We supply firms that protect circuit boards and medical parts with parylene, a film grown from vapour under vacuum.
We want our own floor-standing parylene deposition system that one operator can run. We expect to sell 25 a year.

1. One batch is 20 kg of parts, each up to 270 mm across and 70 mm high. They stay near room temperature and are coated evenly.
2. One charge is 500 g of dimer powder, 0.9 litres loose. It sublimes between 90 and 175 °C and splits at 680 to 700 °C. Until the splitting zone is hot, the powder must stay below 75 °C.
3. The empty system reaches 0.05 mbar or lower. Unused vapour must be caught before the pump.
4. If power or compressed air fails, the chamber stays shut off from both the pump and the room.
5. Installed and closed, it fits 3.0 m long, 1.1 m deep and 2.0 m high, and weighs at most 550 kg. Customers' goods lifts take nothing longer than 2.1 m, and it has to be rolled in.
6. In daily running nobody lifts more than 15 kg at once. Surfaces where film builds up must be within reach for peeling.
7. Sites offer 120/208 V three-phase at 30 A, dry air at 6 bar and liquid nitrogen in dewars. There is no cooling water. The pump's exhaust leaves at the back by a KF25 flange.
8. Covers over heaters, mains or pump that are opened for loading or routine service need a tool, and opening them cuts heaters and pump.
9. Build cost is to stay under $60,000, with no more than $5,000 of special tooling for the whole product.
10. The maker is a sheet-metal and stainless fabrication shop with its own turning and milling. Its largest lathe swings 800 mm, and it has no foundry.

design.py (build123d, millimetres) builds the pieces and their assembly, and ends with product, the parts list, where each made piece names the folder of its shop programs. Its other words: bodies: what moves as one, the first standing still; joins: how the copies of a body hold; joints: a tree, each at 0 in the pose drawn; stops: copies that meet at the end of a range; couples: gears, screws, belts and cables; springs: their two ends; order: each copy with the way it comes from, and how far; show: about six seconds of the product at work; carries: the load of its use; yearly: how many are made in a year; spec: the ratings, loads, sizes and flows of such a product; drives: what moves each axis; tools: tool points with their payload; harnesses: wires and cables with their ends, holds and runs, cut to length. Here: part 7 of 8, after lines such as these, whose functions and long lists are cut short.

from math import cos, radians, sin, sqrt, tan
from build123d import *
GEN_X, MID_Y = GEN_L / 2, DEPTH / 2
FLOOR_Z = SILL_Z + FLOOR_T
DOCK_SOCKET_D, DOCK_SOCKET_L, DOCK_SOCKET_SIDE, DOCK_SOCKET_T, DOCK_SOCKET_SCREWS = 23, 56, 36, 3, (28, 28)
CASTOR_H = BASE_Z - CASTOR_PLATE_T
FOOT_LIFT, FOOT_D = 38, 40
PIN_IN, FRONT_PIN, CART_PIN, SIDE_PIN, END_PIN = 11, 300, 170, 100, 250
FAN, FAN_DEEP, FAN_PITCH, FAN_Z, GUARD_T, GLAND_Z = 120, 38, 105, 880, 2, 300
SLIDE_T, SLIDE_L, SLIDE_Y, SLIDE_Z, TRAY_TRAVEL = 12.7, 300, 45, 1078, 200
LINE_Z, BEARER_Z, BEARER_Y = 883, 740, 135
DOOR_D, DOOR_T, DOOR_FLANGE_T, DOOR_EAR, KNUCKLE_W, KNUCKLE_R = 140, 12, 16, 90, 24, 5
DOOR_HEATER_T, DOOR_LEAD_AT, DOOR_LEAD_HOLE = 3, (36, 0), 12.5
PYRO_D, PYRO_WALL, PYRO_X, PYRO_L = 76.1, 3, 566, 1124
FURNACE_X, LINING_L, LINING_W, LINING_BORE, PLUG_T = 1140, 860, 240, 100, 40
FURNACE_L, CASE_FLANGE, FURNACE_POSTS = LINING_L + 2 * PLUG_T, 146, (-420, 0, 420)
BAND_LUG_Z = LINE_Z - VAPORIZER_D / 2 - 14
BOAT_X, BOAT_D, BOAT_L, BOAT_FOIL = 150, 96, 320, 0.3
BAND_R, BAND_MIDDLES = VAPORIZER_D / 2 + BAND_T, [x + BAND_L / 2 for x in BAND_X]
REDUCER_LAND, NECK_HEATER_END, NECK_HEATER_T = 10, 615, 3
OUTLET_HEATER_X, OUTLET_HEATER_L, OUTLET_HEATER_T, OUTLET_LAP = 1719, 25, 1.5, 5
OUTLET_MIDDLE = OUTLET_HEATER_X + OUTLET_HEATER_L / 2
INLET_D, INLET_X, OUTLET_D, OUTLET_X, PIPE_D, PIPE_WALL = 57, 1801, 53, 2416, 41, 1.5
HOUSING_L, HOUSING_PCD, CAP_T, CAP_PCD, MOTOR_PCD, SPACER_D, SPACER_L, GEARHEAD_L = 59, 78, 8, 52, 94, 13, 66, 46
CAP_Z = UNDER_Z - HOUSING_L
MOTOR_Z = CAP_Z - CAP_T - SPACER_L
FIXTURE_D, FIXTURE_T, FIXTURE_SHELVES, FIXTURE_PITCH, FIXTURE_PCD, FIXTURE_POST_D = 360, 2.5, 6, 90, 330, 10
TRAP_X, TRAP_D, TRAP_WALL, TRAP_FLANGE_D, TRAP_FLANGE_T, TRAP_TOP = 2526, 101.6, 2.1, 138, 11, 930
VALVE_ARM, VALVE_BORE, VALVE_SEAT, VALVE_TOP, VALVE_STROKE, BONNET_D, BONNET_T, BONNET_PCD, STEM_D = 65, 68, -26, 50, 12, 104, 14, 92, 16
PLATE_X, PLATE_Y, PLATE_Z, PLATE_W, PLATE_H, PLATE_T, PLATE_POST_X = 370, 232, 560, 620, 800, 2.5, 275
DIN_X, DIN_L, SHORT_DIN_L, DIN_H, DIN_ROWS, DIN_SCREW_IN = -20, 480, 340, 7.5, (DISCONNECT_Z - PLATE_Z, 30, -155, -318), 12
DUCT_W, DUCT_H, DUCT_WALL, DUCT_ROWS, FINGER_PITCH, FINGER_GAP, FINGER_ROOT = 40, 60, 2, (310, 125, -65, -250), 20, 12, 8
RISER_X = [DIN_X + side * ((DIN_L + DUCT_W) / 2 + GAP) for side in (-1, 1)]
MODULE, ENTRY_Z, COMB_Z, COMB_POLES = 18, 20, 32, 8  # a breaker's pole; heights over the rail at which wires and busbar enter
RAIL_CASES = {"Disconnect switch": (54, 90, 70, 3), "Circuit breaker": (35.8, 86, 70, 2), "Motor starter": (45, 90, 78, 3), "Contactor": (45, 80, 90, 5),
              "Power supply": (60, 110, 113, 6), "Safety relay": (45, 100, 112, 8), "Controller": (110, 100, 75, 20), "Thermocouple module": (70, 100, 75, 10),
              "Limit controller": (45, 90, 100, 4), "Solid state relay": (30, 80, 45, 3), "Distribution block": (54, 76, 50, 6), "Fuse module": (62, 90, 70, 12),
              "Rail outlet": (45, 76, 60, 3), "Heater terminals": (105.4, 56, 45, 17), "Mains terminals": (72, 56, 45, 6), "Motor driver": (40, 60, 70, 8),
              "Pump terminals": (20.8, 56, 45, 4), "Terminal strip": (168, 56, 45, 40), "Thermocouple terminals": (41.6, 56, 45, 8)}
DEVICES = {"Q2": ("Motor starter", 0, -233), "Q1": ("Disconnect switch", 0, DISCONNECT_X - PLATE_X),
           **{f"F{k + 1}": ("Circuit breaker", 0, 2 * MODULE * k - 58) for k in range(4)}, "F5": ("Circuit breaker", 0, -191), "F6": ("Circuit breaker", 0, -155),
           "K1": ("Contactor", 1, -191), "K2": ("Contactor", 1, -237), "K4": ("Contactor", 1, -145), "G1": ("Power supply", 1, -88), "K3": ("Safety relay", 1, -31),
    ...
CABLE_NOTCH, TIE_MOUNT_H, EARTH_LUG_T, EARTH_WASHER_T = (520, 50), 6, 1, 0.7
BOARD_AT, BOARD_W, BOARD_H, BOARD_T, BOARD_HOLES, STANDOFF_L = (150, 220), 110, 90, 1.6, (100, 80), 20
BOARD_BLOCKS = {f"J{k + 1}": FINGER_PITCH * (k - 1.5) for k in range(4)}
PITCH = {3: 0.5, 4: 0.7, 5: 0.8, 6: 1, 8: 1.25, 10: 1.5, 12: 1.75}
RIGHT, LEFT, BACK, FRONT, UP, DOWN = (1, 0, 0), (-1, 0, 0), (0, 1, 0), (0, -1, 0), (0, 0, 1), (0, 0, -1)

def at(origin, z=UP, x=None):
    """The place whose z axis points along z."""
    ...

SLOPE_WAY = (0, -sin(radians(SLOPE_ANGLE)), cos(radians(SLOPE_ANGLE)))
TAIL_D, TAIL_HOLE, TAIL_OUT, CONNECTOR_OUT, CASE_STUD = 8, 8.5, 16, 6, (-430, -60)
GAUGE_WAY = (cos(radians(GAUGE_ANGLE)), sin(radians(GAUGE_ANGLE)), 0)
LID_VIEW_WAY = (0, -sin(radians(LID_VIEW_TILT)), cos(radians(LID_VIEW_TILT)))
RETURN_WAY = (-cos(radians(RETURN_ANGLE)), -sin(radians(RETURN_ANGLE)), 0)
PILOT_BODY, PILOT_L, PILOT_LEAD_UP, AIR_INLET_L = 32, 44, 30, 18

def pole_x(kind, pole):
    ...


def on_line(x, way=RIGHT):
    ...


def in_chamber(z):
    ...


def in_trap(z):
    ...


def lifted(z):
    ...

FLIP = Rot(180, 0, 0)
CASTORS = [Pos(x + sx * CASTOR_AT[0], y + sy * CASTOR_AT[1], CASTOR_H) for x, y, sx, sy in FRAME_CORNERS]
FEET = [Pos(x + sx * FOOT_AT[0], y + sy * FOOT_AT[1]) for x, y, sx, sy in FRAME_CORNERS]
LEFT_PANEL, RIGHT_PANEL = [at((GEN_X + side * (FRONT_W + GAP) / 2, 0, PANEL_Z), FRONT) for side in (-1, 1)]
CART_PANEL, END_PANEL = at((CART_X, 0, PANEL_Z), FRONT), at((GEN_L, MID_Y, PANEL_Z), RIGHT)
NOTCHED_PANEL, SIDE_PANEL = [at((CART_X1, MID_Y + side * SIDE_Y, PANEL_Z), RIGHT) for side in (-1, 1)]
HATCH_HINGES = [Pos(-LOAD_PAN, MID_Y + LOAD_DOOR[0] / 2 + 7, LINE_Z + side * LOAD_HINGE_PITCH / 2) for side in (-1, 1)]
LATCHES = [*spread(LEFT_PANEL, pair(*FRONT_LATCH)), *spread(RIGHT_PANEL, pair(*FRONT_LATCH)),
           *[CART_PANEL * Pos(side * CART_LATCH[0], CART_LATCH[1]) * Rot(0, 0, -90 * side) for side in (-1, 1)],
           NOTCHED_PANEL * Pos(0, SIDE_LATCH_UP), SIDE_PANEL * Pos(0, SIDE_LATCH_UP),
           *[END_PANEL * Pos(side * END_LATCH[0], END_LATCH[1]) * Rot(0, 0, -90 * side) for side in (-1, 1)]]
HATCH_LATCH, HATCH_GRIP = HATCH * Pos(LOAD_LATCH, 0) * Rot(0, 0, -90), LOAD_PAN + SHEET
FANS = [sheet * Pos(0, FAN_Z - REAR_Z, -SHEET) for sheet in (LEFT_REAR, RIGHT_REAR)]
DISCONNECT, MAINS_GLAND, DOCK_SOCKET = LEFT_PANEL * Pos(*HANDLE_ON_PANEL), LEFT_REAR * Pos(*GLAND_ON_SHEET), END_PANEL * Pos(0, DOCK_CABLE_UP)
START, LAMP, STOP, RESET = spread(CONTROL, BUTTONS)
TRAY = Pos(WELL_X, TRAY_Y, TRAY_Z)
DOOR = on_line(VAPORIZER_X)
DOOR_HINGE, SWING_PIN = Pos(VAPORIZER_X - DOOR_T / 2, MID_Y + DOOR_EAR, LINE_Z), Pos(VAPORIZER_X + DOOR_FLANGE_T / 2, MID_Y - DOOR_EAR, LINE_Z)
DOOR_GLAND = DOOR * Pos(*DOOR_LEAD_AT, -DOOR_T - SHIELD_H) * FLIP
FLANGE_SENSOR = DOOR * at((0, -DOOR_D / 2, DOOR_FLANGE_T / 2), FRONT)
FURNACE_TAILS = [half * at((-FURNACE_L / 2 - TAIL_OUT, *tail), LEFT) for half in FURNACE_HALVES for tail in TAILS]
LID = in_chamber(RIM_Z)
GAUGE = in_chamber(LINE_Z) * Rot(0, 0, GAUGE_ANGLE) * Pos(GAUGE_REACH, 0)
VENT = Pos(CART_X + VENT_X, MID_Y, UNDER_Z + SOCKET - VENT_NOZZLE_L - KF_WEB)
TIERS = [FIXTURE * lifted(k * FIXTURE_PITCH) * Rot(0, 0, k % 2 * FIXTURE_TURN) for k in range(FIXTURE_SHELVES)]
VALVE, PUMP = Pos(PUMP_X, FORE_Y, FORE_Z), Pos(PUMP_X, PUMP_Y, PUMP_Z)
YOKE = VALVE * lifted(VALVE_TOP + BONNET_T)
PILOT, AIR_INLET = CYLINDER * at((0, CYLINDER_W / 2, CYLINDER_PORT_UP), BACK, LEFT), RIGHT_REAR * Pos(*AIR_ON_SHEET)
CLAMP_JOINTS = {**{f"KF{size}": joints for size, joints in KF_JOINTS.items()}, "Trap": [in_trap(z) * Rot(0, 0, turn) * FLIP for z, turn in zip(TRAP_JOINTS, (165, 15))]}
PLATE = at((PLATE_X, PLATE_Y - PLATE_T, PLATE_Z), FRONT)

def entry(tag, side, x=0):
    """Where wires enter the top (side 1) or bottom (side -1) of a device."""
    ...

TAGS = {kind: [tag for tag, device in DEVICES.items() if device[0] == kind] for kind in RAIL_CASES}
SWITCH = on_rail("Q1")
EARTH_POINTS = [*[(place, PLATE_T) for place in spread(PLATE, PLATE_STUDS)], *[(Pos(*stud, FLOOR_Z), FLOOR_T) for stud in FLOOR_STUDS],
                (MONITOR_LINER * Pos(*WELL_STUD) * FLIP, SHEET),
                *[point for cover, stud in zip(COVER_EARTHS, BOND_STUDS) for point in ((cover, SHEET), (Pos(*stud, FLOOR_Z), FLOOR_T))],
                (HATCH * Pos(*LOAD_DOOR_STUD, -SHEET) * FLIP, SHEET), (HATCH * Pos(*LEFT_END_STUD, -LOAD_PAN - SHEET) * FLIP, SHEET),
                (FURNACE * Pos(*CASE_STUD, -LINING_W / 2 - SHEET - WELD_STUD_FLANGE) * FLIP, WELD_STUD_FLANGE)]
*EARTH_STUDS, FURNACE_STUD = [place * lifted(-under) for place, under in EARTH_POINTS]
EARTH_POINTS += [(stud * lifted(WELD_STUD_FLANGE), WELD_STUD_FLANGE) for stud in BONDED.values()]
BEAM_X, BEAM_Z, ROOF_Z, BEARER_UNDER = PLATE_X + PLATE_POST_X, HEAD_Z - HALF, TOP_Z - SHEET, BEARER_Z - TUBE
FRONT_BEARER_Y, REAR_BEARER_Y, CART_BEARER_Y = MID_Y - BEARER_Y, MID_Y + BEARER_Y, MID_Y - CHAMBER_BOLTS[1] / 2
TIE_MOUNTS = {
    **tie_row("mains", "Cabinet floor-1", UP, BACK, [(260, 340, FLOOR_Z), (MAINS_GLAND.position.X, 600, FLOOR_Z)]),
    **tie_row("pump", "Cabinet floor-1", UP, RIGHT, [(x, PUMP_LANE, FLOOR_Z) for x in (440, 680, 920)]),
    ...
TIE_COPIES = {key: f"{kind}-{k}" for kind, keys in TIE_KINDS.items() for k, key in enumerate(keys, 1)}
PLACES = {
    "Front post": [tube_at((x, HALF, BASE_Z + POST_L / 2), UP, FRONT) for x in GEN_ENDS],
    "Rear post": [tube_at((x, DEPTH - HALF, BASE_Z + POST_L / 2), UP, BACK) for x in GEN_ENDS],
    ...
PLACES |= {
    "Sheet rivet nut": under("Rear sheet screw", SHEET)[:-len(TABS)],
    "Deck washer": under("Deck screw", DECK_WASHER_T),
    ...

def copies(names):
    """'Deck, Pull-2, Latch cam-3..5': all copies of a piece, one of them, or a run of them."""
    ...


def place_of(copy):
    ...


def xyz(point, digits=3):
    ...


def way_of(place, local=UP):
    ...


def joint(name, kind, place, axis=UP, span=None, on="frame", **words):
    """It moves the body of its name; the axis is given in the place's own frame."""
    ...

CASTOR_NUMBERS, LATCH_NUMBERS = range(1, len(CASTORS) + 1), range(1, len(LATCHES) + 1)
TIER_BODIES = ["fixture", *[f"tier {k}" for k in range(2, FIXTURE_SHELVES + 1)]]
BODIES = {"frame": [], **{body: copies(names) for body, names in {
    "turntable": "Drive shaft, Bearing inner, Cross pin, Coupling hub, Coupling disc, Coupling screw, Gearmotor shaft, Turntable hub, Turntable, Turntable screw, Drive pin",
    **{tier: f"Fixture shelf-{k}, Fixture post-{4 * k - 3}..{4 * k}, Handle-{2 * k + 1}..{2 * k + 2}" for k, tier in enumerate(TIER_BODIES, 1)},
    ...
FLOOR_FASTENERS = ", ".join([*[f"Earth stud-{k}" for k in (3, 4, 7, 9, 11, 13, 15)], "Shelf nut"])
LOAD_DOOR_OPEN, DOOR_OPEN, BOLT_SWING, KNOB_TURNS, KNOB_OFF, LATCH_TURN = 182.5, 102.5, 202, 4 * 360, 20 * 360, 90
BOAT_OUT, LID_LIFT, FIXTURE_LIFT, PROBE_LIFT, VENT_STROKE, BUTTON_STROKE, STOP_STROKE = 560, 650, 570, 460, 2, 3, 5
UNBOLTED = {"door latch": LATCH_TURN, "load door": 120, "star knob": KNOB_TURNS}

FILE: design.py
JOINTS = [
    joint("turntable", "hinge", in_chamber(CAP_Z)),
    joint("lid", "slide", LID, span=(0, LID_LIFT), loose=True),
    *[joint(tier, "slide", TIERS[k], span=(0, FIXTURE_LIFT - k * FIXTURE_PITCH), on=below, loose=True, after={"lid": LID_LIFT})
      for k, (tier, below) in enumerate(zip(TIER_BODIES, ["turntable", *TIER_BODIES]))],
    joint("probe", "slide", in_trap(TRAP_TOP), span=(0, PROBE_LIFT), loose=True),
    joint("foreline valve", "slide", YOKE, span=(0, VALVE_STROKE)),
    joint("vent valve", "slide", VENT, DOWN, (0, VENT_STROKE)),
    joint("load door", "hinge", HATCH_HINGES[0], DOWN, (0, LOAD_DOOR_OPEN), after={"door latch": LATCH_TURN}, lifts_off=True),
    joint("door latch", "hinge", HATCH_LATCH, span=(0, LATCH_TURN), on="load door", holds_by=copies("Door latch spindle, Door latch housing")),
    joint("swing bolt", "hinge", SWING_PIN, span=(0, BOLT_SWING), after=UNBOLTED),
    joint("star knob", "screw", SWING_PIN, LEFT, (0, KNOB_OFF), on="swing bolt", pitch=PITCH[8], comes_out=True),
    joint("vaporizer door", "hinge", DOOR_HINGE, DOWN, (0, DOOR_OPEN), after={**UNBOLTED, "swing bolt": 90}),
    joint("boat", "slide", on_line(BOAT_X), DOWN, (0, BOAT_OUT), comes_out=True, lifts_off=True, after={**UNBOLTED, "swing bolt": 90, "vaporizer door": DOOR_OPEN}),
    joint("tray", "slide", TRAY, FRONT, (0, TRAY_TRAVEL)),
    joint("disconnect", "hinge", DISCONNECT, span=(0, 90), holds_by=copies("Disconnect handle, Disconnect base")),
    joint("switch shaft", "hinge", SWITCH),  # it makes only the handle's quarter turn
    # Start and reset spring back inside their bodies, and the stop latches until it is twisted
    joint("start", "slide", START, DOWN, (0, BUTTON_STROKE), holds_by=copies("Start button, Button body-1")),
    joint("reset", "slide", RESET, DOWN, (0, BUTTON_STROKE), holds_by=copies("Reset button, Button body-2")),
    joint("stop", "slide", STOP, DOWN, (0, STOP_STROKE), holds_by=copies("Stop mushroom, Stop body")),
    *[joint(f"fan {k}", "hinge", fan) for k, fan in enumerate(FANS, 1)],
    *[joint(f"latch {k}", "hinge", latch, span=(0, LATCH_TURN), holds_by=copies(f"Latch spindle-{k}, Latch housing-{k}")) for k, latch in enumerate(LATCHES, 1)],
    *[joint(f"swivel {k}", "hinge", castor) for k, castor in enumerate(CASTORS, 1)],
    *[joint(f"wheel {k}", "hinge", wheel, on=f"swivel {k}") for k, wheel in enumerate(PLACES["Castor wheel"], 1)],
    *[joint(f"foot {k}", "screw", foot * lifted(CASTOR_H), DOWN, (0, 360 * FOOT_LIFT // PITCH[12]), pitch=PITCH[12],
            holds_by=copies(f"Foot lock nut-{k}, Castor plate-{k}")) for k, foot in enumerate(FEET, 1)],
]
STOPS = [{"joint": name, "at": value, "between": copies(names)} for name, value, names in (
    ("foreline valve", 0, "Valve poppet, Valve body"), ("foreline valve", VALVE_STROKE, "Cylinder rod, Valve cylinder"),
    ("load door", 0, "Load door, Left end panel"), ("load door", LOAD_DOOR_OPEN, "Load door, Rear post-1"),
    ("vaporizer door", 0, "Vaporizer door, Vaporizer flange"), ("vaporizer door", DOOR_OPEN, "Door shield, Left end panel"),
    *[("tray", value, "Slide runner-1, Slide channel-1") for value in (0, TRAY_TRAVEL)],
    *[("disconnect", value, "Disconnect handle, Disconnect base") for value in (0, 90)])]
DRIVES = [{"joint": name, "by": copies(names), "rated": rated, "peak": peak, "speed": speed, "brake": False} for name, names, rated, peak, speed in (
    ("turntable", "Gearmotor, Gearmotor shaft", 8, 12, 30),
    ("foreline valve", "Valve cylinder, Cylinder rod", 950, 1050, 60),
    ("vent valve", "Vent valve, Vent plunger", 15, 20, 100),
    *[(f"fan {k}", f"Fan frame-{k}, Fan rotor-{k}", 0.015, 0.03, 16200) for k in (1, 2)])]


# Order of assembly

def put(names, *moves):
    """The moves lead from the copies' place outward, each as a way and a length."""
    step = {"put": [names] if names.startswith("@") else copies(names)}
    if len(moves) == 2:
        return [{**step, "from": xyz(moves[0], 6), "travel": moves[1]}]
    return [{**step, "path": [xyz(Vector(way) * length) for way, length in zip(moves[::2], moves[1::2])]} if moves else step]


def each(names, *moves):
    return [step for copy in copies(names) for step in put(copy, *moves)]


def fit(names, travel=30, side=UP):
    """One after the other, each along its own axis."""
    return [step for copy in copies(names) for step in put(copy, way_of(place_of(copy), side), travel)]


def group(name, steps, *moves, **words):
    """Built aside, then put in as one."""
    return [{"group": name, "steps": sum(steps, [])}, {**put(f"@{name}", *moves)[0], **words}]


def tie_points(*hosts):
    return sum([fit(TIE_COPIES[key], 60) for key, (host, _) in TIE_MOUNTS.items() if host.startswith(hosts)], [])


def running_gear(numbers):
    return sum([put(f"Castor mount-{k}, Castor fork-{k}, Castor wheel-{k}", DOWN, 60) + fit(f"Castor bolt-{4 * k - 3}..{4 * k}", 10.5)
                + group(f"foot {k}", [put(f"Levelling foot-{k}"), put(f"Foot lock nut-{k}", UP, 80)], DOWN, 60) for k in numbers], [])


def centring_ring(size, k, way):
    return group(f"KF{size} ring {k}", [put(f"KF{size} ring-{k}"), put(f"KF{size} seal-{k}", way, 10)], way, 10)


def close_clamp(kind, k, reach=45):  # the halves are hinged together and swing shut
    nut = [(name, n) for name, joints in CLAMP_JOINTS.items() for n in range(1, len(joints) + 1)].index((kind, k)) + 1
    return fit(f"{kind} clamp back-{k}", reach, BACK) + fit(f"{kind} clamp front-{k}", 45, FRONT) + fit(f"Wing nut-{nut}", 12)


def viewport(k):
    return fit(f"View seal-{k}, Pane seat-{k}, View pane-{k}, Pane cushion-{k}, View retainer-{k}, View screw-{4 * k - 3}..{4 * k}")


def close_panel(name, place, latches, fittings, reach=()):
    """The panel is stood on its pins, tipped shut and latched."""
    out = way_of(place)
    steps = [put(name), *[put(f"{housing}, {spindle}", out, 60) for housing, spindle in zip(copies(f"Latch housing-{latches}"), copies(f"Latch spindle-{latches}"))],
             fit(f"Latch nut-{latches}", 60), *fittings]
    tip = {"at": xyz((place * Pos(0, 0, 5 - PIN_IN)).position), "axis": way_of(place, RIGHT), "angle": 5}
    cams = [put(cam, -Vector(out), 14, way_of(place_of(cam.replace("Cam screw", "Latch cam")), FRONT), 25, *reach) for cam in copies(f"Latch cam-{latches}, Cam screw-{latches}")]
    return group(name.lower(), steps, UP, 10, out, 300, turn=tip) + sum(cams, [])


def furnace_half(k, lining, case, outward, studs=()):
    ends, screws = f"{2 * k - 1}..{2 * k}", f"{6 * k - 5}..{6 * k}"
    return group(f"furnace half {k}", [
        put(lining), group(f"coil {k}", [put(f"Furnace element-{k}"), put(f"Coil rod-{4 * k - 3}..{4 * k}", RIGHT, 900)], -Vector(outward), 80),
        put(f"Furnace plug-{k}", LEFT, 80), put(f"Blind plug-{k}", RIGHT, 40),
        group(f"case {k}", [put(case), fit(f"Case end-{ends}", side=LEFT), *studs], outward, 130),
        fit(f"Lining screw-{screws}", 80), fit(f"Tail connector-{ends}")], outward, 60)


GENERATOR_FRAME = [
    put("Front sill"), put("Front post", FRONT, 60), put("Cross tube-1..2, Pump bearer, Dock sill", BACK, 60), put("Rear sill", BACK, 60), put("Rear post", BACK, 60),
    put("Dock boss", RIGHT, 30), put("Castor plate-1..4", DOWN, 30), put("Cabinet floor", UP, 1000), put("End rail-1..2", UP, 400), put("Line bearer", UP, 400),
    put("Clamp pad", DOWN, 30), put("Front mullion, Rear mullion, Plate post", UP, 1000), put("Front header, Rear header", UP, 100), put("Cross tube-3..4", UP, 100),
    put("Slope tube", UP, 100), put("Ridge tube", UP, 100), put("Panel pin-1..4", UP, 30), put("Panel pin-5..6", UP, 30),
    put("Left end panel", LEFT, 40), put("Hinge pin half", LEFT, 30), put("Switch tab", FRONT, 30), tie_points("Rear mullion", "Front header", "Rear header", "Line bearer", "Cross tube"),
    put(FLOOR_FASTENERS, DOWN, 30), put("Earth stud-17", LEFT, 30), fit("Bond stud-2..3, Sheet rivet nut, Bearer rivet nut"), running_gear(CASTOR_NUMBERS[:4]),
    tie_points("Cabinet floor"), put("Door switch-2..3", BACK, 30), put("Door switch screw-3..6", FRONT, 30),
]
HOT_LINE = [
    put("Vaporizer tube"), put("Vaporizer flange", LEFT, 30), put("Hinge lug", LEFT, 30), fit("Bond stud-1"), put("Reducer", RIGHT, 30),
    group("pyrolysis tube", [put("Pyrolysis tube"), group("screens", [put("Screen rod"), each("Heat screen", RIGHT, 140)], LEFT, 160)], RIGHT, 30), put("Furnace outlet", RIGHT, 30),
    put("Band heater", FRONT, 80), put("Band flap", BACK, 80), put("Band screw", BACK, 30), [{"put": copies("Neck heater, Outlet heater"), "in_place": "wound"}],
    fit("Jacket shell, Outlet shell", 100, RIGHT), [{"put": copies("Jacket strap, Wear band"), "in_place": "wound"}],
    furnace_half(1, "Furnace lining", "Lower case", DOWN, [put("Thermocouple nut, Furnace earth stud", DOWN, 20)]), furnace_half(2, "Upper lining", "Upper case", UP),
    put("Furnace post", DOWN, 30), put("Furnace screw", UP, 30), put("Vaporizer saddle, Tube saddle", DOWN, 100), put("Guide cap, Anchor cap", UP, 100), put("Saddle cap screw-1..4", UP, 40),
    put("Boat", LEFT, 450), put("Door seal", LEFT, 30),
    group("vaporizer door", [put("Vaporizer door"), each("Door heater, Door heater screw", LEFT, 30),
                             group("shield", [put("Door shield"), put("Door gland", LEFT, 30), put("Door gland nut", RIGHT, 30)], LEFT, 30), put("Shield screw", LEFT, 30)], LEFT, 40),
    put("Swing bolt", FRONT, 40), put("Door pin, Swing pin", UP, 60), put("Star knob", LEFT, 40),
]
VALVE_TOP_WORKS = [
    put("Valve bonnet"), each("Stem seal, Valve yoke", UP, 20), put("Valve cylinder, Cylinder rod", UP, 40), put("Cylinder screw", UP, 90),
    put("Valve spring", DOWN, 20), group("poppet", [put("Valve poppet"), put("Poppet seal", DOWN, 10)], DOWN, 120),
]
FORELINE_VALVE = [put("Valve body"), put("Valve nozzle", RIGHT, 30), put("Bonnet seal", UP, 20), group("top works", VALVE_TOP_WORKS, UP, 100), put("Bonnet screw", UP, 40),
                  put("Pilot valve", BACK, 20)]
PUMP_SET = [
    group("drip tray", [put("Drip tray"), put("Drip collar", UP, 30), put("Drip tray end", UP, 30)], UP, 30), put("Pump mount", UP, 40), put("Pump", UP, 5, FRONT, 400), fit("Pump screw"),
    centring_ring(40, 1, UP), group("foreline valve", FORELINE_VALVE, UP, 20), close_clamp("KF40", 1),
    centring_ring(40, 2, RIGHT), put("Foreline filter", RIGHT, 20), close_clamp("KF40", 2),
    centring_ring(40, 3, RIGHT), put("Dock hose", RIGHT, 20), close_clamp("KF40", 3),
    centring_ring(25, 1, UP), put("Mist filter", UP, 10), close_clamp("KF25", 1), centring_ring(25, 2, UP),
    put("Exhaust hose", UP, 4, RIGHT, 100), close_clamp("KF25", 2), centring_ring(25, 3, BACK),
    group("exhaust", [put("Exhaust pipe"), fit("Exhaust flange")], BACK, 10, DOWN, 10, BACK, 420), close_clamp("KF25", 3, 250),
    put("Pipe clamp-1", BACK, 180, UP, 20), put("Pipe clamp-3", BACK, 60, UP, 20), put("Pipe clamp-2, Pipe clamp-4", DOWN, 30), put("Pipe clamp screw", DOWN, 60),
]
MOUNTING_PLATE = [
    put("Mounting plate"), put("Board standoff, Earth stud-1..2", BACK, 30), put("Short rail, DIN rail, Wire duct, Riser duct", FRONT, 30), put("Rail screw", FRONT, 70),
    put("Disconnect switch, Disconnect shaft", FRONT, 80), fit("Circuit breaker", 80),
    put(", ".join(kind for kind in RAIL_CASES if kind not in ("Disconnect switch", "Circuit breaker")), FRONT, 80),
    put("Comb busbar", UP, 11.5, FRONT, 150), put("Interlock board", FRONT, 130), put("Board screw", FRONT, 130), tie_points("Mounting plate"),
]
CONTROL_PLATE = [
    put("Control plate"), put("Control stud", SLOPE_WAY, 20), put("Button body-1, Start button", SLOPE_WAY, 60), put("Button body-2, Reset button", SLOPE_WAY, 60),
    put("Stop body, Stop mushroom", SLOPE_WAY, 60), put("Pilot lamp", SLOPE_WAY, 60), fit("Button nut", 60),
]
CONSOLE = [
    put("Hood"), put("Tower doubler", DOWN, 30), put("Hood nut-2, Hood nut-4, Hood nut-6", UP, 10),
    group("fascia", [put("Hood fascia"), put("Hood nut-1, Hood nut-3, Hood nut-5", UP, 10)], DOWN, 30), each("Monitor well, Printer well", DOWN, 10, BACK, 60, DOWN, 250),
    put("Earth stud-5", UP, 30), tie_points("Hood", "Monitor well"), put("Monitor shelf", UP, 150), fit("Grommet", 10), put("Hood plug", SLOPE_WAY, 10),
    put("Slide channel-1, Slide runner-1", FRONT, 400), put("Slide channel-2, Slide runner-2", FRONT, 400), fit("Slide screw", 10),
    put("Monitor stand, Monitor, Screen", UP, 150), fit("Stand screw", 40), put("Keyboard tray", FRONT, 320), fit("Tray screw", 10),
    each("Mouse mat, Keyboard, Mouse", UP, 11, FRONT, 300), put("Printer, Printer fascia, Printer lid, Printer tray", UP, 150),
    group("control plate", CONTROL_PLATE, SLOPE_WAY, 60), fit("Control nut", 10),
    put("Tower pole, Green lens, Amber lens, Red lens, Tower cap", UP, 30), put("Tower nut", DOWN, 20),
]
CART_FRAME = [
    put("Cart front sill"), put("Cart front post", FRONT, 60), put("Cart left sill, Cart right sill, End rail-3..4, Deck bearer", BACK, 60),
    put("Chamber bearer, Foreline bearer", UP, 500), put("Cart dock post, Cart rear post", BACK, 60), put("Cart rear sill, Deck rail, Corner tab", BACK, 60), put("Cart top rail", UP, 60),
    each("Trap post, Jack lug", RIGHT, 30), put("Cart left panel", LEFT, 30), put("Castor plate-5..8", DOWN, 30), put("Panel pin-7..8", UP, 30), put("Panel pin-9..12", UP, 30),
    fit("Crush sleeve, Dock sleeve", 50, DOWN), tie_points("Chamber bearer", "Foreline bearer"),
    put("Panel stop", FRONT, 40), put("Deck ledge", DOWN, 30), fit("Bond stud-4..5"), running_gear(CASTOR_NUMBERS[4:]),
]
FEEDTHROUGH = [
    put("Feedthrough housing"), each("Lip seal", DOWN, 80),
    group("spindle", [put("Drive shaft"), put("Bearing inner-1, Bearing outer-1", UP, 100), put("Bearing spacer", DOWN, 80), put("Bearing inner-2, Bearing outer-2", DOWN, 60)], DOWN, 130),
    put("Bearing cap", DOWN, 50), put("Bearing cap screw", DOWN, 30), put("Housing seal", UP, 80),
]
CHAMBER = [
    put("Chamber floor"), each("Chamber shell, Chamber rim", UP, 30), put("Inlet nozzle", LEFT, 30), each("Outlet pipe, Outlet flange", RIGHT, 30), put("Front view nozzle", FRONT, 30),
    each("Gauge port, Gauge fitting", GAUGE_WAY, 30), put("Vent nozzle, Bond stud-6", DOWN, 30), put("Baffle post", RIGHT, 30),
    group("feedthrough", FEEDTHROUGH, DOWN, 80), put("Housing screw", DOWN, 80), put("Cross pin", RIGHT, 50), each("Coupling hub-1, Coupling disc, Coupling hub-2", DOWN, 30),
    put("Motor spacer", DOWN, 30), put("Gearmotor, Gearmotor shaft", DOWN, 40), put("Motor screw", DOWN, 120), put("Coupling screw", FRONT, 20),
    centring_ring(16, 1, DOWN), put("Vent valve, Vent plunger", DOWN, 20), close_clamp("KF16", 1),
]
TRAP = [
    put("Trap base"), each("Trap foot, Trap gasket-1", UP, 30),
    group("spool", [put("Trap spool"), fit("Ferrule-1..2"), each("Return pipe, Trap bellows", RETURN_WAY, 30)], UP, 30), close_clamp("Trap", 1), put("Trap gasket-2", UP, 30),
    group("trap tube", [put("Trap tube"), fit("Ferrule-3"), put("Trap flange", UP, 30), put("Trap inlet", LEFT, 30), put("Guide pin", DOWN, 30)], UP, 30), close_clamp("Trap", 2),
]
CART = [
    *CART_FRAME, group("deck", [put("Deck"), put("Deck nut-1..2", UP, 5, RIGHT, 40), put("Deck nut-3..4", UP, 5, LEFT, 40), put("Joint guard nut", DOWN, 10), put("Slot seal", DOWN, 30)], UP, 60), fit("Deck washer, Deck screw"),
    group("chamber", CHAMBER, UP, 700), put("Chamber washer", DOWN, 20), put("Chamber bolt", DOWN, 60), fit("Earth washer-23..24, Earth nut-23..24"),
    put("Gauge seal", GAUGE_WAY, 20), put("Gauge, Gauge nut", GAUGE_WAY, 20), viewport(1), fit("Lid guide, Lid guide screw"),
    put("Jack screw", UP, 60), put("Jack nut", DOWN, 40),
    group("bracket", [put("Bracket back"), put("Bracket shelf", UP, 30), put("Bracket gusset", RIGHT, 30)], UP, 50, RIGHT, 60), put("Bracket washer", RIGHT, 30), put("Bracket bolt", RIGHT, 30),
    centring_ring(50, 2, RIGHT), group("trap", TRAP, RIGHT, 10, FRONT, 160, RIGHT, 250), close_clamp("KF50", 2), fit("Trap base screw", 13),
    centring_ring(40, 5, RETURN_WAY),
    group("foreline", [put("Foreline"), fit("Foreline flange"), put("Foreline stand", DOWN, 30), put("Foreline cap", UP, 30), put("Saddle cap screw-5..8", UP, 40)], RETURN_WAY, 30, FRONT, 300),
    close_clamp("KF40", 5, 120), put("Foreline stand screw", DOWN, 60),
    group("baffle", [put("Baffle"), put("Baffle cap", LEFT, 40)], RIGHT, 30), put("Baffle screw", RIGHT, 20),
    group("turntable", [put("Turntable hub"), put("Turntable", UP, 30), put("Turntable screw", UP, 30), put("Drive pin", DOWN, 30)], UP, 650),
    *[group(tier, [put(BODIES[tier][0]), put(", ".join(BODIES[tier][1:]), UP, 30)], UP, 650) for tier in TIER_BODIES],
    put("Lid seal", UP, 40), group("lid", [put("Lid ring"), put("Lid dome", UP, 30), put("Lid view nozzle", LID_VIEW_WAY, 30), put("Handle-1..2", UP, 30), viewport(2)], UP, 60),
    put("Probe seal", UP, 30), group("probe", [put("Probe flange"), each("Probe tube, Probe bottom", DOWN, 30), put("Fill collar", UP, 30),
                                               group("fill strap", [put("Fill strap"), put("Fill pipe", UP, 30)], UP, 100), put("Fill strap screw", UP, 30)], UP, 480),
]
ORDER = sum([
    *GENERATOR_FRAME,
    group("hot line", HOT_LINE, UP, 2, RIGHT, 1750), put("Bearer screw", DOWN, 60), put("Thermocouple", DOWN, 180), put("Flange thermocouple", DOWN, 30), *PUMP_SET,
    group("computer shelf", [put("Computer shelf"), put("Computer nut", DOWN, 10)], UP, 20, BACK, 600), put("Shelf screw", UP, 130),
    put("Computer", UP, 20), put("Computer screw", UP, 20),
    group("mounting plate", MOUNTING_PLATE, FRONT, 300), put("Plate screw", FRONT, 30), put("Duct lid", FRONT, 200), put("Riser lid", FRONT, 200),
    group("console", CONSOLE, UP, 250), fit("Hood screw", 60),
    group("left rear sheet", [put("Left rear sheet"), put("Earth stud-6", BACK, 30), put("Fan frame-1, Fan rotor-1", FRONT, 30), fit("Fan screw-1..4, Fan guard-1, Guard screw-1..4"),
                              put("Mains gland", BACK, 30), put("Gland nut", FRONT, 30)], BACK, 60), put("Rear sheet screw-1..8", BACK, 20),
    fit("Earth washer-1..7, Earth nut-1..7, Earth washer-18..20, Earth nut-18..20", 90),
    put("Tail guard-1", DOWN, 200, RIGHT, 100), put("Tail guard-2", LEFT, 46, UP, 60, LEFT, 15, BACK, 260, DOWN, 150),
    each("Tail guard screw-1..2", LEFT, 80, DOWN, 200, RIGHT, 200), fit("Tail guard screw-3..4", 80),
    close_panel("Right end panel", END_PANEL, "9..10", [put("End panel nut", LEFT, 30), put("Earth stud-12", DOWN, 30), put("Blanking plate, Dock socket", RIGHT, 40),
                                                        put("Blanking screw, Dock socket screw", RIGHT, 40)]),
    each("Earth washer-12..13, Earth nut-12..13", UP, 60, LEFT, 50, BACK, 300),
    centring_ring(50, 1, RIGHT), centring_ring(40, 4, RIGHT), group("cart", CART, RIGHT, 200), close_clamp("KF50", 1), fit("Dock washer, Dock bolt", 60), close_clamp("KF40", 4),
    put("Front joint guard", UP, 2, FRONT, 200, UP, 300), put("Back joint guard", UP, 2, BACK, 200, UP, 300), fit("Joint guard screw"),
    fit("Earth washer-21..22, Earth nut-21..22"),
    close_panel("Cart front panel", CART_PANEL, "5..6", [fit("Pull-5")]),

    close_panel("Notched side panel", NOTCHED_PANEL, "7", [fit("Pull-6")]), close_panel("Side panel", SIDE_PANEL, "8", [fit("Pull-7")]),
    put("Cart rear sheet", BACK, 30), put("Rear sheet screw-17..20", BACK, 20),
    group("load door", [put("Load door"), put("Hinge socket half", BACK, 20), put("Earth stud-16", LEFT, 30), put("Door magnet", RIGHT, 20),
                        put("Door latch housing, Door latch spindle", LEFT, 30), fit("Latch nut-11")], UP, 25, LEFT, 60),
    put("Door switch-1", UP, 15, RIGHT, 40), put("Door switch screw-1..2", LEFT, 30), each("Latch cam-11, Cam screw-11, Earth washer-16..17, Earth nut-16..17", RIGHT, 50),
    close_panel("Left front panel", LEFT_PANEL, "1..2", [put("Earth stud-8", DOWN, 30), fit("Pull-1..2, Warning plate-1, Plate rivet-1..4"), put("Disconnect base, Disconnect handle", FRONT, 30),
                                                         put("Disconnect screw, Panel magnet-1", BACK, 30)], (RIGHT, 800)),
    each("Earth washer-8..9, Earth nut-8..9", UP, 60, BACK, 50, RIGHT, 300),
    close_panel("Right front panel", RIGHT_PANEL, "3..4", [put("Earth stud-10", DOWN, 30), fit("Pull-3..4, Warning plate-2, Plate rivet-5..8, Panel magnet-2")], (LEFT, 150, DOWN, 400)),
    each("Earth washer-10..11, Earth nut-10..11, Earth washer-15, Earth nut-15", UP, 30, LEFT, 80, BACK, 800),
    # The last sheet's earth lug, fan plug and air hose go on while it is held open
    group("right rear sheet", [put("Right rear sheet"), put("Earth stud-14, Air inlet", BACK, 30), put("Fan frame-2, Fan rotor-2", FRONT, 30), put("Air inlet nut", FRONT, 30),
                               fit("Fan screw-5..8, Fan guard-2, Guard screw-5..8, Earth washer-14, Earth nut-14")], BACK, 80),
    put("Rear sheet screw-9..16", BACK, 20),
], [])


# Wiring
# Supply: 120/208 V three-phase, 30 A, by the cord to X1, the disconnect Q1 and the distribution block X4.
#   Up to the starter and breakers no wire is under 6 mm2.
# 208 V through contactors K4 and K1 in series: breakers F1 to F4 and solid state relays V1 to V5 feed, from X2 by harness Heaters,
#   two furnace coils (9.6 A each), three bands with the neck heater (6 A), the door heater (0.5 A) and the outlet heater (0.25 A).
#   The chamber's pressure sets one temperature for V3 (TC3, in the middle band) and V4 (TC4, in the door's flange); both are off until the furnace is hot.
#   F1 and F2 are of 16 A, F3 of 10 A, F4 to F6 of 6 A.
# 208 V through starter Q2 and contactor K2: the pump (3.4 A), from X8 by harness Pump.
# 120 V through F6: outlets X5 to X7 for monitor, printer and computer (1.1 A), by their cords.
# 24 V 10 A from G1 through the fuse module F7: controller A1, input module A2, limit controller A3, safety relay K3, motor driver T1 and the interlock board.
#   Harnesses Dock and Cart reach the gearmotor (2 A), gauge (GT: its Pt1000), vent valve and both fans; Sensors reaches the thermocouples and the foreline valve's pilot;
#   Console reaches the buttons, the tower and the switches of the load door and both front panels. Stop button and switches lie in series in both channels of K3,
#   whose contacts lie in the coil wires of K1, K2 and K4 and in the supplies of T1 and the valves. A3 has a contact in each heater contactor's coil wire.
#   The turntable runs only with the vaporizer, under vacuum, when the air holds the lid down with 16 kN.
# Dry air at 6 bar, from the inlet in the right rear sheet by harness Air to the foreline valve's pilot.
# Earth runs from X1 to the floor and its frame, and from there to mounting plate, hood, load door and every cover of the generator that comes off.
#   The process tube, the cart and the chamber each have a bond of 6 mm2 between weld studs, which are masked for coating; the cart's is undone to undock.
#   The earth poles of X1, X2 and X8 are joined by their rail, and each terminal's two sides by its own bar
# The supply cord goes on beyond the gland to the building's 30 A breaker

# From-to tables of the mounting plate by wire size: net, from, to, amps. X1^3 is the third pole on top of X1, X1_3 the one below.
POWER_WIRES = {
    "10 mm2 black": "L1 X1^1 Q1^1 22, L2 X1^3 Q1^2 22, L3 X1^4 Q1^3 22, L1 Q1_1 X4^1 22, L2 Q1_2 X4^3 22, L3 Q1_3 X4^5 22",
    "6 mm2 black": "L1 X4^2 K4_1 17.6, L2 X4^4 K4_2 17.6, L3 X4^6 K4_3 17.6, S1 K4^1 K1^1 17.6, S2 K4^2 K1^2 17.6, S3 K4^3 K1^3 17.6, "
                   "H1 K1_1 F1^1 17.6, H2 K1_2 F1^2 17.6, H3 K1_3 F2^1 13.5, "
                   "L1 X4_1 Q2^1 3.4, L2 X4_3 Q2^2 3.4, L3 X4_5 Q2^3 3.4, L1 X4_2 F5^1 1.4, L3 X4_6 F5^2 1.4, L2 X4_4 F6^1 1.1",
    "6 mm2 white": "N X1^2 F6^2 1.1",
    "2.5 mm2 black": "FURNACE1 F1_1 V1^1 9.6, FURNACE1A V1_1 X2^1 9.6, FURNACE1B F1_2 X2^2 9.6, FURNACE2 F2_1 V2^1 9.6, FURNACE2A V2_1 X2^3 9.6, FURNACE2B F2_2 X2^4 9.6",
    "1.5 mm2 black": "BAND F3_1 V3^1 6, BAND_A V3_1 X2^6 5.7, BAND_B F3_2 X2^7 5.7, TRACE F4_1 V4^1 0.75, TRACE V4^1 V5^1 0.25, DOOR_A V4_1 X2^9 0.5, OUTLET_A V5_1 X2^12 0.25, "
                     "BAND_A V3_1 X2^15 0.3, BAND_B F3_2 X2^16 0.3, "
                     "TRACE_B F4_2 X2^10 0.5, TRACE_B F4_2 X2^13 0.25, P1 Q2_1 K2^1 3.4, P2 Q2_2 K2^2 3.4, P3 Q2_3 K2^3 3.4, "
                     "PUMP_U K2_1 X8^1 3.4, PUMP_V K2_2 X8^2 3.4, PUMP_W K2_3 X8^3 3.4, AC1 F5_1 G1^1 1.4, AC2 F5_2 G1^2 1.4, L120 F6_1 X5^1 1.1, L120 X5^1 X6^1 0.8, L120 X6^1 X7^1 0.5",
    "1.5 mm2 white": "N F6_2 X5^2 1.1, N X5^2 X6^2 0.8, N X6^2 X7^2 0.5",
    "1.5 mm2 green-yellow": "PE X2^8 G1^3 0, PE X2^11 X5^3 0, PE X5^3 X6^3 0, PE X6^3 X7^3 0",
}
CONTROL_WIRES = {
    "2.5 mm2 blue": "+24V G1_5 F7^1 5",
    "2.5 mm2 white": "0V G1_6 F7^2 5",
    "1.5 mm2 green-yellow": "0V>PE F7_11 X8^4 0",
    "0.5 mm2 blue": "+24V F7^4 K3^1 1, +24V F7^5 K3^3 1, +24V F7^3 K3^5 2, +24V F7^6 A1^1 0.5, +24V F7^7 A2^1 0.1, +24V F7^8 A3^1 0.1, +24V F7^9 J1_1 1, "
                    "+24V F7_1 X3^9 0.3, +24V F7_2 X3^11 0.3, +24V F7_3 X3^17 0.3, +24V F7_4 X3^19 0.3, +24V J4_5 A1_18 0.2, "
                    "STOP11 K3_1 X3^13 0.05, STOP12>DOOR11 X3^14 X3^27 0.05, DOOR12>LEFT11 X3^28 X3^33 0.05, LEFT12>RIGHT11 X3^34 X3^37 0.05, RIGHT12 K3_2 X3^38 0.05, "
                    "STOP21 K3_3 X3^15 0.05, STOP22>DOOR21 X3^16 X3^29 0.05, DOOR22>LEFT21 X3^30 X3^35 0.05, LEFT22>RIGHT22 X3^36 X3^40 0.05, RIGHT21 K3_4 X3^39 0.05, "
                    "RESET X3^20 K1_4 0.05, RESET1 K1^4 K2^4 0.05, RESET2 K2_4 K4_4 0.05, RESET3 K4^4 K3_5 0.05, "
                    "SAFE K3^4 A1_1 0.5, SAFE K3^4 J1_3 0.4, SAFE_OK K3^7 A1^4 0.01, START X3^18 A1^5 0.01, SAFE A1_1 A3^3 0.2, COIL4 A3^4 K4^5 0.2, "
                    "HEAT A1_7 A3_3 0.2, HEAT_OK A3_4 K3_8 0.2, COIL1 K3^8 K1^5 0.2, PUMP A1_8 K3_6 0.2, COIL2 K3_7 K2^5 0.2, "
                    "FIRE1 A1_2 V1^3 0.02, FIRE2 A1_3 V2^3 0.02, FIRE3 A1_4 V3^3 0.02, FIRE4 A1_5 V4^3 0.02, FIRE5 A1_6 V5^3 0.02, "
                    "DRIVE+ K3^6 T1^1 2, RUN A1_9 T1^3 0.01, SPEED A1_17 T1^4 0.01, DRIVE_OK T1^5 A1^6 0.01, "
                    "IN_FORELINE A1_10 J1_4 0.03, IN_VENT A1_11 J1_5 0.03, IN_GAUGE A1_12 J2_1 0.03, IN_LAMP A1_13 J2_2 0.03, "
                    "IN_GREEN A1_14 J2_3 0.03, IN_AMBER A1_15 J2_4 0.03, IN_RED A1_16 J2_5 0.03, "
                    "FORELINE J3_1 X3^31 0.1, VENT J3_2 X3^7 0.6, GH+ J3_3 X3^1 0.6, LAMP J4_1 X3^21 0.1, GREEN J4_2 X3^23 0.1, AMBER J4_3 X3^24 0.1, RED J4_4 X3^25 0.1",
    "0.5 mm2 white": "0V F7^10 K3^2 0.5, 0V F7^11 A1^2 0.7, 0V A1^2 A2^2 0.2, 0V A2^2 A3^2 0.1, 0V F7^12 J1_2 1.5, 0V F7_6 X3^8 0.3, 0V F7_7 X3^10 0.3, 0V F7_8 X3^12 0.3, "
                     "0V F7_9 X3^22 0.3, 0V X3^22 X3^26 0.2, 0V K2_5 K1_5 0.2, 0V K1_5 K4_5 0.4, 0V K4_5 F7_12 0.6, 0V V1_3 V2_3 0.1, 0V V2_3 V3_3 0.1, 0V V3_3 V4_3 0.1, 0V V4_3 V5_3 0.1, "
                     "0V V5_3 F7_10 0.1, 0V F7_5 T1^2 2, 0V J3_4 X3^2 0.6, 0V J3_5 X3^32 0.1",
    "0.5 mm2 violet": "GS+ X3^3 A2_5 0.01, GS- X3^4 A2_6 0.01, GT+ X3^5 A2_7 0.01, GT- X3^6 A2_8 0.01",
    "0.5 mm2 PTFE yellow": "TC1+ X9^1 A2_1 0, TC2+ X9^3 A3_1 0, TC3+ X9^5 A2_3 0, TC4+ X9^7 A2_9 0",
    "0.5 mm2 PTFE red": "TC1- X9^2 A2_2 0, TC2- X9^4 A3_2 0, TC3- X9^6 A2_4 0, TC4- X9^8 A2_10 0",
}
FORK_FIRST, FORK_PITCH = 25, 60  # a loom parts at these steps along a duct
FIRST_GAP, LAST_GAP = [DIN_X + side * (DIN_L // 2 - FINGER_PITCH) for side in (-1, 1)]


def on_plate(x, y, z):
    return tuple(xyz((PLATE * Pos(x, y, z)).position))


def branch_out(routes, holds, start=None):
    """Runs for routes that begin alike, with a breakout wherever they part; a route is its points and then its end."""
    shared = next((k for k, nodes in enumerate(zip(*routes)) if len(set(nodes)) > 1), len(routes[0]))
    *points, last = routes[0][:shared]
    runs = []
    if len(routes) > 1:
        holds[f"fork {len(holds) + 1}"] = {"at": last, "along": UP if last[0] - PLATE_X in RISER_X else RIGHT}
        last = f"fork {len(holds)}"
        for node in dict.fromkeys(route[shared] for route in routes):
            runs += branch_out([route[shared:] for route in routes if route[shared] == node], holds, last)
    return runs + [{"via": [start, 0, *points, last], "dressed": True}] * bool(start)


def panel_loom(name, table, riser, height):
    """The wires of one table, led through one riser and the ducts, and out between the fingers next to their poles."""
    ends, routes, holds, inward = {}, {}, {}, 1 if riser < DIN_X else -1

    def pole(text):
        side = 1 if "^" in text else -1
        tag, number = text.replace("^", "_").split("_")
        row, x = (0, BOARD_AT[0] + BOARD_BLOCKS[tag]) if tag in BOARD_BLOCKS else (DEVICES[tag][1], DEVICES[tag][2] + pole_x(DEVICES[tag][0], int(number)))
        gap, duct = min(max(round(x / FINGER_PITCH) * FINGER_PITCH, FIRST_GAP), LAST_GAP), DUCT_ROWS[row + (side < 0)]
        key = f"{tag} {'top' if side > 0 else 'bottom'} {gap}"
        if tag in BOARD_BLOCKS:
            ends[key] = {"board": "Interlock board-1", "ref": tag, "out": DOWN}
        else:
            ends[key] = terminals(tag, [*[int(k) for k in ends.get(key, {"pins": ()})["pins"] if k != number], int(number)], side)
        rising = [on_plate(riser, y - FORK_FIRST, height) for y in DUCT_ROWS[2:0:-1] if y <= max(duct, DUCT_ROWS[2])]
        along = [on_plate(fork, duct, height) for fork in range(int(riser) + inward * FORK_FIRST, gap - inward * 10, inward * FORK_PITCH)]
        routes[key] = [*rising, on_plate(riser, duct, height), *along, on_plate(gap - 5 * inward, duct, height), on_plate(gap, duct - side * DUCT_W / 2, DIN_H + ENTRY_Z), key]
        return f"{key}.{number}"

    wires = [[net, pole(a), pole(b), size, float(amps)] for size, rows in table.items() for net, a, b, amps in map(str.split, rows.split(", "))]
    return {"name": name, "after": "Board screw-1", "ends": ends, "runs": branch_out(list(routes.values()), holds), "holds": holds, "wires": wires}


def end(on, by, place, **words):
    """The wires leave along the place's z axis; its x axis is the row of pins."""
    return {"on": copies(on)[0], "by": by, "at": xyz(place.position), "out": way_of(place), "row": way_of(place, RIGHT), **words}


def terminals(tag, poles, side=-1):
    kind = DEVICES[tag][0]
    middle = (pole_x(kind, min(poles)) + pole_x(kind, max(poles))) / 2
    return end(f"{kind}-{TAGS[kind].index(tag) + 1}", "ferrule", entry(tag, side, middle), pins={str(k): xyz(entry(tag, side, pole_x(kind, k)).position) for k in poles})


def earth_lug(k, out):
    place = EARTH_POINTS[k - 1][0]
    return end(copies("Earth stud, Furnace earth stud, Bond stud")[k - 1], "ring M6", at(place.position, out, tuple(way_of(place))))


def ties(name, d, *numbers):
    """Holds for a bundle of diameter d on a row of tie mounts, or on some of them."""
    return {key: {"tie": TIE_COPIES[key], "at": xyz((place * lifted(TIE_MOUNT_H + d / 2)).position), "along": way_of(place, RIGHT)}
            for key, (_, place) in TIE_MOUNTS.items() if key.split()[0] == name and (not numbers or int(key.split()[1]) in numbers)}


def harness(name, after, ends, holds, runs, sleeved=(), **contents):
    """A run lists ends, holds and points; ("name", 40) is the point so far out of that end or along that hold. It hangs by its cut lengths, or has none and is dressed by hand."""
    stations = ends | holds

    def via(run):
        nodes = []
        for node in run:
            if isinstance(node, tuple) and isinstance(node[0], str):
                station = stations[node[0]]
                node = xyz(Vector(station["at"]) + Vector(station.get("out") or station["along"]) * node[1])
            nodes += [0] * (bool(nodes) and isinstance(nodes[-1], str) and not isinstance(node, int)) + [node]
        return nodes if any(isinstance(node, int) for node in run) else {"via": nodes, "dressed": True}

    return {"name": name, "after": after, "ends": ends, "holds": holds, "runs": [*map(via, runs), *[{"via": via(run), "cover": "sleeve"} for run in sleeved]], **contents}


def cable(kind, start, finish, cores, first=1, far=1, **words):
    """Each core is net, colour and amps; they take the pins in turn, from first at one end and from far at the other."""
    rows = enumerate(map(str.split, cores.split(", ")))
    return {"kind": kind, "from": start, "to": finish, "cores": [[net, str(first + k), str(far + k), colour, float(amps)] for k, (net, colour, amps) in rows], **words}


def under_plate(name, ends, hold):
    """From the lowest rail down, back through the plate's notch, and up to a hold on its back."""
    x = ends[name]["at"][0]
    return [name, (name, 70), (x, PLATE_Y + 48, FLOOR_Z + 18), (x, PLATE_Y + 48, FLOOR_Z + 85), (hold, -35), hold]


WIRED = "Rear sheet screw-8"
TAIL_X, DROP_Z = FURNACE_X - FURNACE_L / 2 - 39, BEARER_UNDER - 13
HEATER_ENDS = {
    **{name: terminals("X2", range(first, last + 1)) for name, first, last in (("X2 furnace", 1, 5), ("X2 bands", 6, 8), ("X2 door", 9, 11), ("X2 outlet", 12, 14), ("X2 neck", 15, 17))},
    **{f"tail {k}": end(f"Tail connector-{k}", "ferrule", tail * lifted(CONNECTOR_OUT)) for k, tail in enumerate(FURNACE_TAILS, 1)},
    **{f"band {k}": end(f"Band heater-{k}", "screw", at((x, MID_Y, BAND_LUG_Z), DOWN), pitch=12) for k, x in enumerate(BAND_MIDDLES, 1)},
    "case": earth_lug(len(EARTH_STUDS) + 1, LEFT),
    "neck": end("Neck heater", "lead", at((NECK_HEATER_END - 30, MID_Y, LINE_Z - PYRO_D / 2 - NECK_HEATER_T), DOWN), pitch=3),
    "door": end("Door heater", "lead", DOOR * Pos(*DOOR_LEAD_AT, -DOOR_T - DOOR_HEATER_T) * FLIP, pitch=2),
    "outlet": end("Outlet heater", "lead", at((OUTLET_MIDDLE, MID_Y, LINE_Z - INLET_D / 2 - OUTLET_HEATER_T), DOWN), pitch=3),
}
HEATERS = harness(
    "Heaters", WIRED, HEATER_ENDS,
    {**ties("heat", 13), **ties("line", 12, 1), **ties("line", 10, 2), **ties("line", 5, 3, 4, 5, 6), **ties("hinge", 5),
     "gland": {"by": "Door gland-1", "at": xyz((DOOR_GLAND * lifted(6)).position), "along": RIGHT},
     "bands": {"at": (BAND_MIDDLES[1], MID_Y, BEARER_Z - 10), "along": UP}, "tails": {"at": (TAIL_X, MID_Y, BEARER_Z - 15), "along": UP}},
    [*[under_plate(name, HEATER_ENDS, "heat 1") for name in HEATER_ENDS if name.startswith("X2")],
     ["heat 1", "heat 2", "heat 3", ("heat 3", 60), ("line 1", -40), "line 1", "line 2", "line 3", "line 4", "line 5", "line 6",
      ("line 6", 85), (1690, MID_Y, DROP_Z), (1690, MID_Y, 755), ("outlet", 80), "outlet"],
     ["heat 3", ("heat 3", 45), ("hinge 1", -66), "hinge 1"],
     ["line 1", ("line 1", 55), ("bands", -40), "bands", "band 2"],
     *[["bands", ("bands", 25), (f"band {k}", 55), f"band {k}"] for k in (1, 3)],
     ["line 2", (TAIL_X, FRONT_BEARER_Y, DROP_Z), ("tails", -36), "tails"],
     ["tails", ("tails", 20), ("neck", 70), "neck"],
     ["tails", ("tails", 20), (665, MID_Y + CASE_STUD[1], 750), "case"],
     *[["tails", ("tails", 20), (TAIL_X, tail.position.Y, 790), (f"tail {k}", 17), f"tail {k}"] for k, tail in enumerate(FURNACE_TAILS[:2], 1)],
     *[["tails", ("tails", 20), (TAIL_X, MID_Y + y, 765), (TAIL_X, MID_Y + y, LINE_Z - 10), (f"tail {k}", 17), f"tail {k}"] for k, y in ((3, 78), (4, -78))]],
    sleeved=[["hinge 1", 250, (95, 515, 800), (30, 480, 860), "gland", 25, "door"]],  # silicone-coated glass sleeving
    wires=[*[[net, f"X2 furnace.{k}", f"tail {k}.1", "2.5 mm2 PTFE black", 9.6] for k, net in enumerate(("FURNACE1A", "FURNACE1B", "FURNACE2A", "FURNACE2B"), 1)],
           ["PE", "X2 furnace.5", "case.1", "2.5 mm2 PTFE green-yellow"],
           *[[net, f"{source}.{first + pin}", f"band {k}.{pin + 1}", f"1.5 mm2 PTFE {colour}", amps * (net != "PE")]
             for k, source, first, amps in ((1, "X2 bands", 6, 5.7), (2, "band 1", 1, 3.8), (3, "band 2", 1, 1.9))
             for pin, (net, colour) in enumerate((("BAND_A", "black"), ("BAND_B", "black"), ("PE", "green-yellow")))],
           *[[net, f"X2 {name}.{first + pin}", f"{name}.{pin + 1}", f"{size} mm2 PTFE flex {colour}", amps * (net != "PE")]
             for name, first, live, back, size, amps in (("door", 9, "DOOR_A", "TRACE_B", 0.75, 0.5), ("outlet", 12, "OUTLET_A", "TRACE_B", 0.75, 0.25), ("neck", 15, "BAND_A", "BAND_B", 1.5, 0.3))
             for pin, (net, colour) in enumerate(((live, "black"), (back, "black"), ("PE", "green-yellow")))]])

MAINS = harness(
    "Mains", WIRED, {"X1": terminals("X1", range(1, 6)), "supply": {"by": "open", "at": xyz((MAINS_GLAND * lifted(60)).position), "out": FRONT}},
    {**ties("mains", 15), "gland": {"by": "Mains gland-1", "at": xyz((MAINS_GLAND * lifted(15)).position), "along": BACK}},
    [["X1", 185, "mains 1", 310, "mains 2", 315, "gland", 45, "supply"]],
    cables=[cable("5x6 cable", "X1", "supply", "L1 black 22, N white 1.1, L2 red 22, L3 blue 22, PE green-yellow 0")])

PUMP_CABLE = harness(
    "Pump", WIRED, {"X8": terminals("X8", range(1, 5)), "motor": end("Pump", "screw", PUMP * at((-220, 0, 222), LEFT), pitch=6)}, ties("pump", 8),
    [["X8", 180, "pump 1", 242, "pump 2", 242, "pump 3", 460, "motor"]],
    cables=[cable("4x1.5 cable", "X8", "motor", "PUMP_U black 3.4, PUMP_V brown 3.4, PUMP_W grey 3.4, PE green-yellow 0")])

MOTOR_CORES = "U black 2, V brown 2, W grey 2, HALL+ red 0.02, HALL- blue 0.02, HALL1 white 0.01, HALL2 violet 0.01, HALL3 pink 0.01"
GAUGE_CORES, VENT_CORES = "GH+ brown 0.6, 0V white 0.6, GS+ green 0.01, GS- grey 0.01, GT+ yellow 0, GT- red 0", "VENT pink 0.2, 0V blue 0.2"
DOCK = harness(
    "Dock", WIRED,
    {"T1": terminals("T1", range(1, 9)), "X3 cart": terminals("X3", range(1, 9)), "X3 fans": terminals("X3", range(9, 13)),
     "plug": end("Dock socket", "M23 16", DOCK_SOCKET * FLIP * lifted(DOCK_SOCKET_L / 2), after="Cam screw-10"),
     **{f"fan {k}": end(f"Fan frame-{k}", "JST VH 2", fan * at((side * FAN / 2, 40, -FAN_DEEP / 2), (side, 0, 0))) for k, fan, side in zip((1, 2), FANS, (-1, 1))}},
    {**ties("gather", 15), **ties("floor", 15, 1, 2), **ties("floor", 14, 3, 4, 5), **ties("mullion", 8), **ties("header", 5)},
    [["T1", 225, "gather 1"], ["X3 cart", 220, "gather 1"], ["X3 fans", ("X3 fans", 75), ("gather 1", -80), "gather 1"],
     ["gather 1", 300, "floor 1", 242, "floor 2", 242, "floor 3", 222, "floor 4", 370, "floor 5", 185, "plug"],
     ["floor 2", ("floor 2", 70), ("mullion 1", -122), "mullion 1", "mullion 2", "mullion 3", "mullion 4"],
     *[["mullion 4", ("mullion 4", 60), (f"header {k}", lead), f"header {k}"] for k, lead in ((1, 60), (2, -60))],
     *[[f"header {k}", 200, f"fan {k}"] for k in (1, 2)]],
    cables=[cable("8x0.5 screened cable", "T1", "plug", MOTOR_CORES), cable("8x0.34 screened cable", "X3 cart", "plug", f"{GAUGE_CORES}, {VENT_CORES}", far=9),
            *[cable("2x0.5 cable", "X3 fans", f"fan {k}", "+24V red 0.3, 0V black 0.3", 7 + 2 * k) for k in (1, 2)]])

CART_LOOM = harness(
    "Cart", "Dock bolt-2",
    {"plug": end("Dock socket", "M23 16", DOCK_SOCKET * lifted(DOCK_SOCKET_L / 2)), "motor": end("Gearmotor", "lead", in_chamber(MOTOR_Z) * at((-38, 0, -GEARHEAD_L - 20), LEFT), pitch=2),
     "gauge": end("Gauge", "M8 6", GAUGE * lifted(-100) * FLIP), "vent": end("Vent valve", "lead", VENT * at((0, -19, -68), FRONT), pitch=3)},
    {**ties("cart", 5), **ties("gauge", 6), "fork": {"at": xyz((DOCK_SOCKET * lifted(115)).position), "along": RIGHT}},
    [["plug", 23, "fork", 190, "motor"], ["fork", 315, "gauge 1", 460, "gauge"],
     ["fork", ("fork", 50), ("cart 1", -40), "cart 1", "cart 2", ("cart 2", 35), ("vent", 70), "vent"]],
    cables=[cable("8x0.5 screened cable", "plug", "motor", MOTOR_CORES), cable("6x0.25 screened cable", "plug", "gauge", GAUGE_CORES, 9), cable("2x0.34 cable", "plug", "vent", VENT_CORES, 15)])

SENSOR_ENDS = {
    "X3 valve": terminals("X3", (31, 32)), "X9": terminals("X9", range(1, 9)), "valve": end("Pilot valve", "lead", PILOT * Pos(0, PILOT_LEAD_UP, PILOT_BODY), pitch=3),
    **{f"TC{k}": end(f"Thermocouple-{k}", "lead", place * lifted(30), pitch=2) for k, place in enumerate(PLACES["Thermocouple"], 1)},
    "TC3": end("Band heater-2", "lead", at((BAND_MIDDLES[1] + 33, MID_Y, BAND_LUG_Z), DOWN), pitch=2),
    "TC4": end("Flange thermocouple", "lead", FLANGE_SENSOR * lifted(16), pitch=2),
}
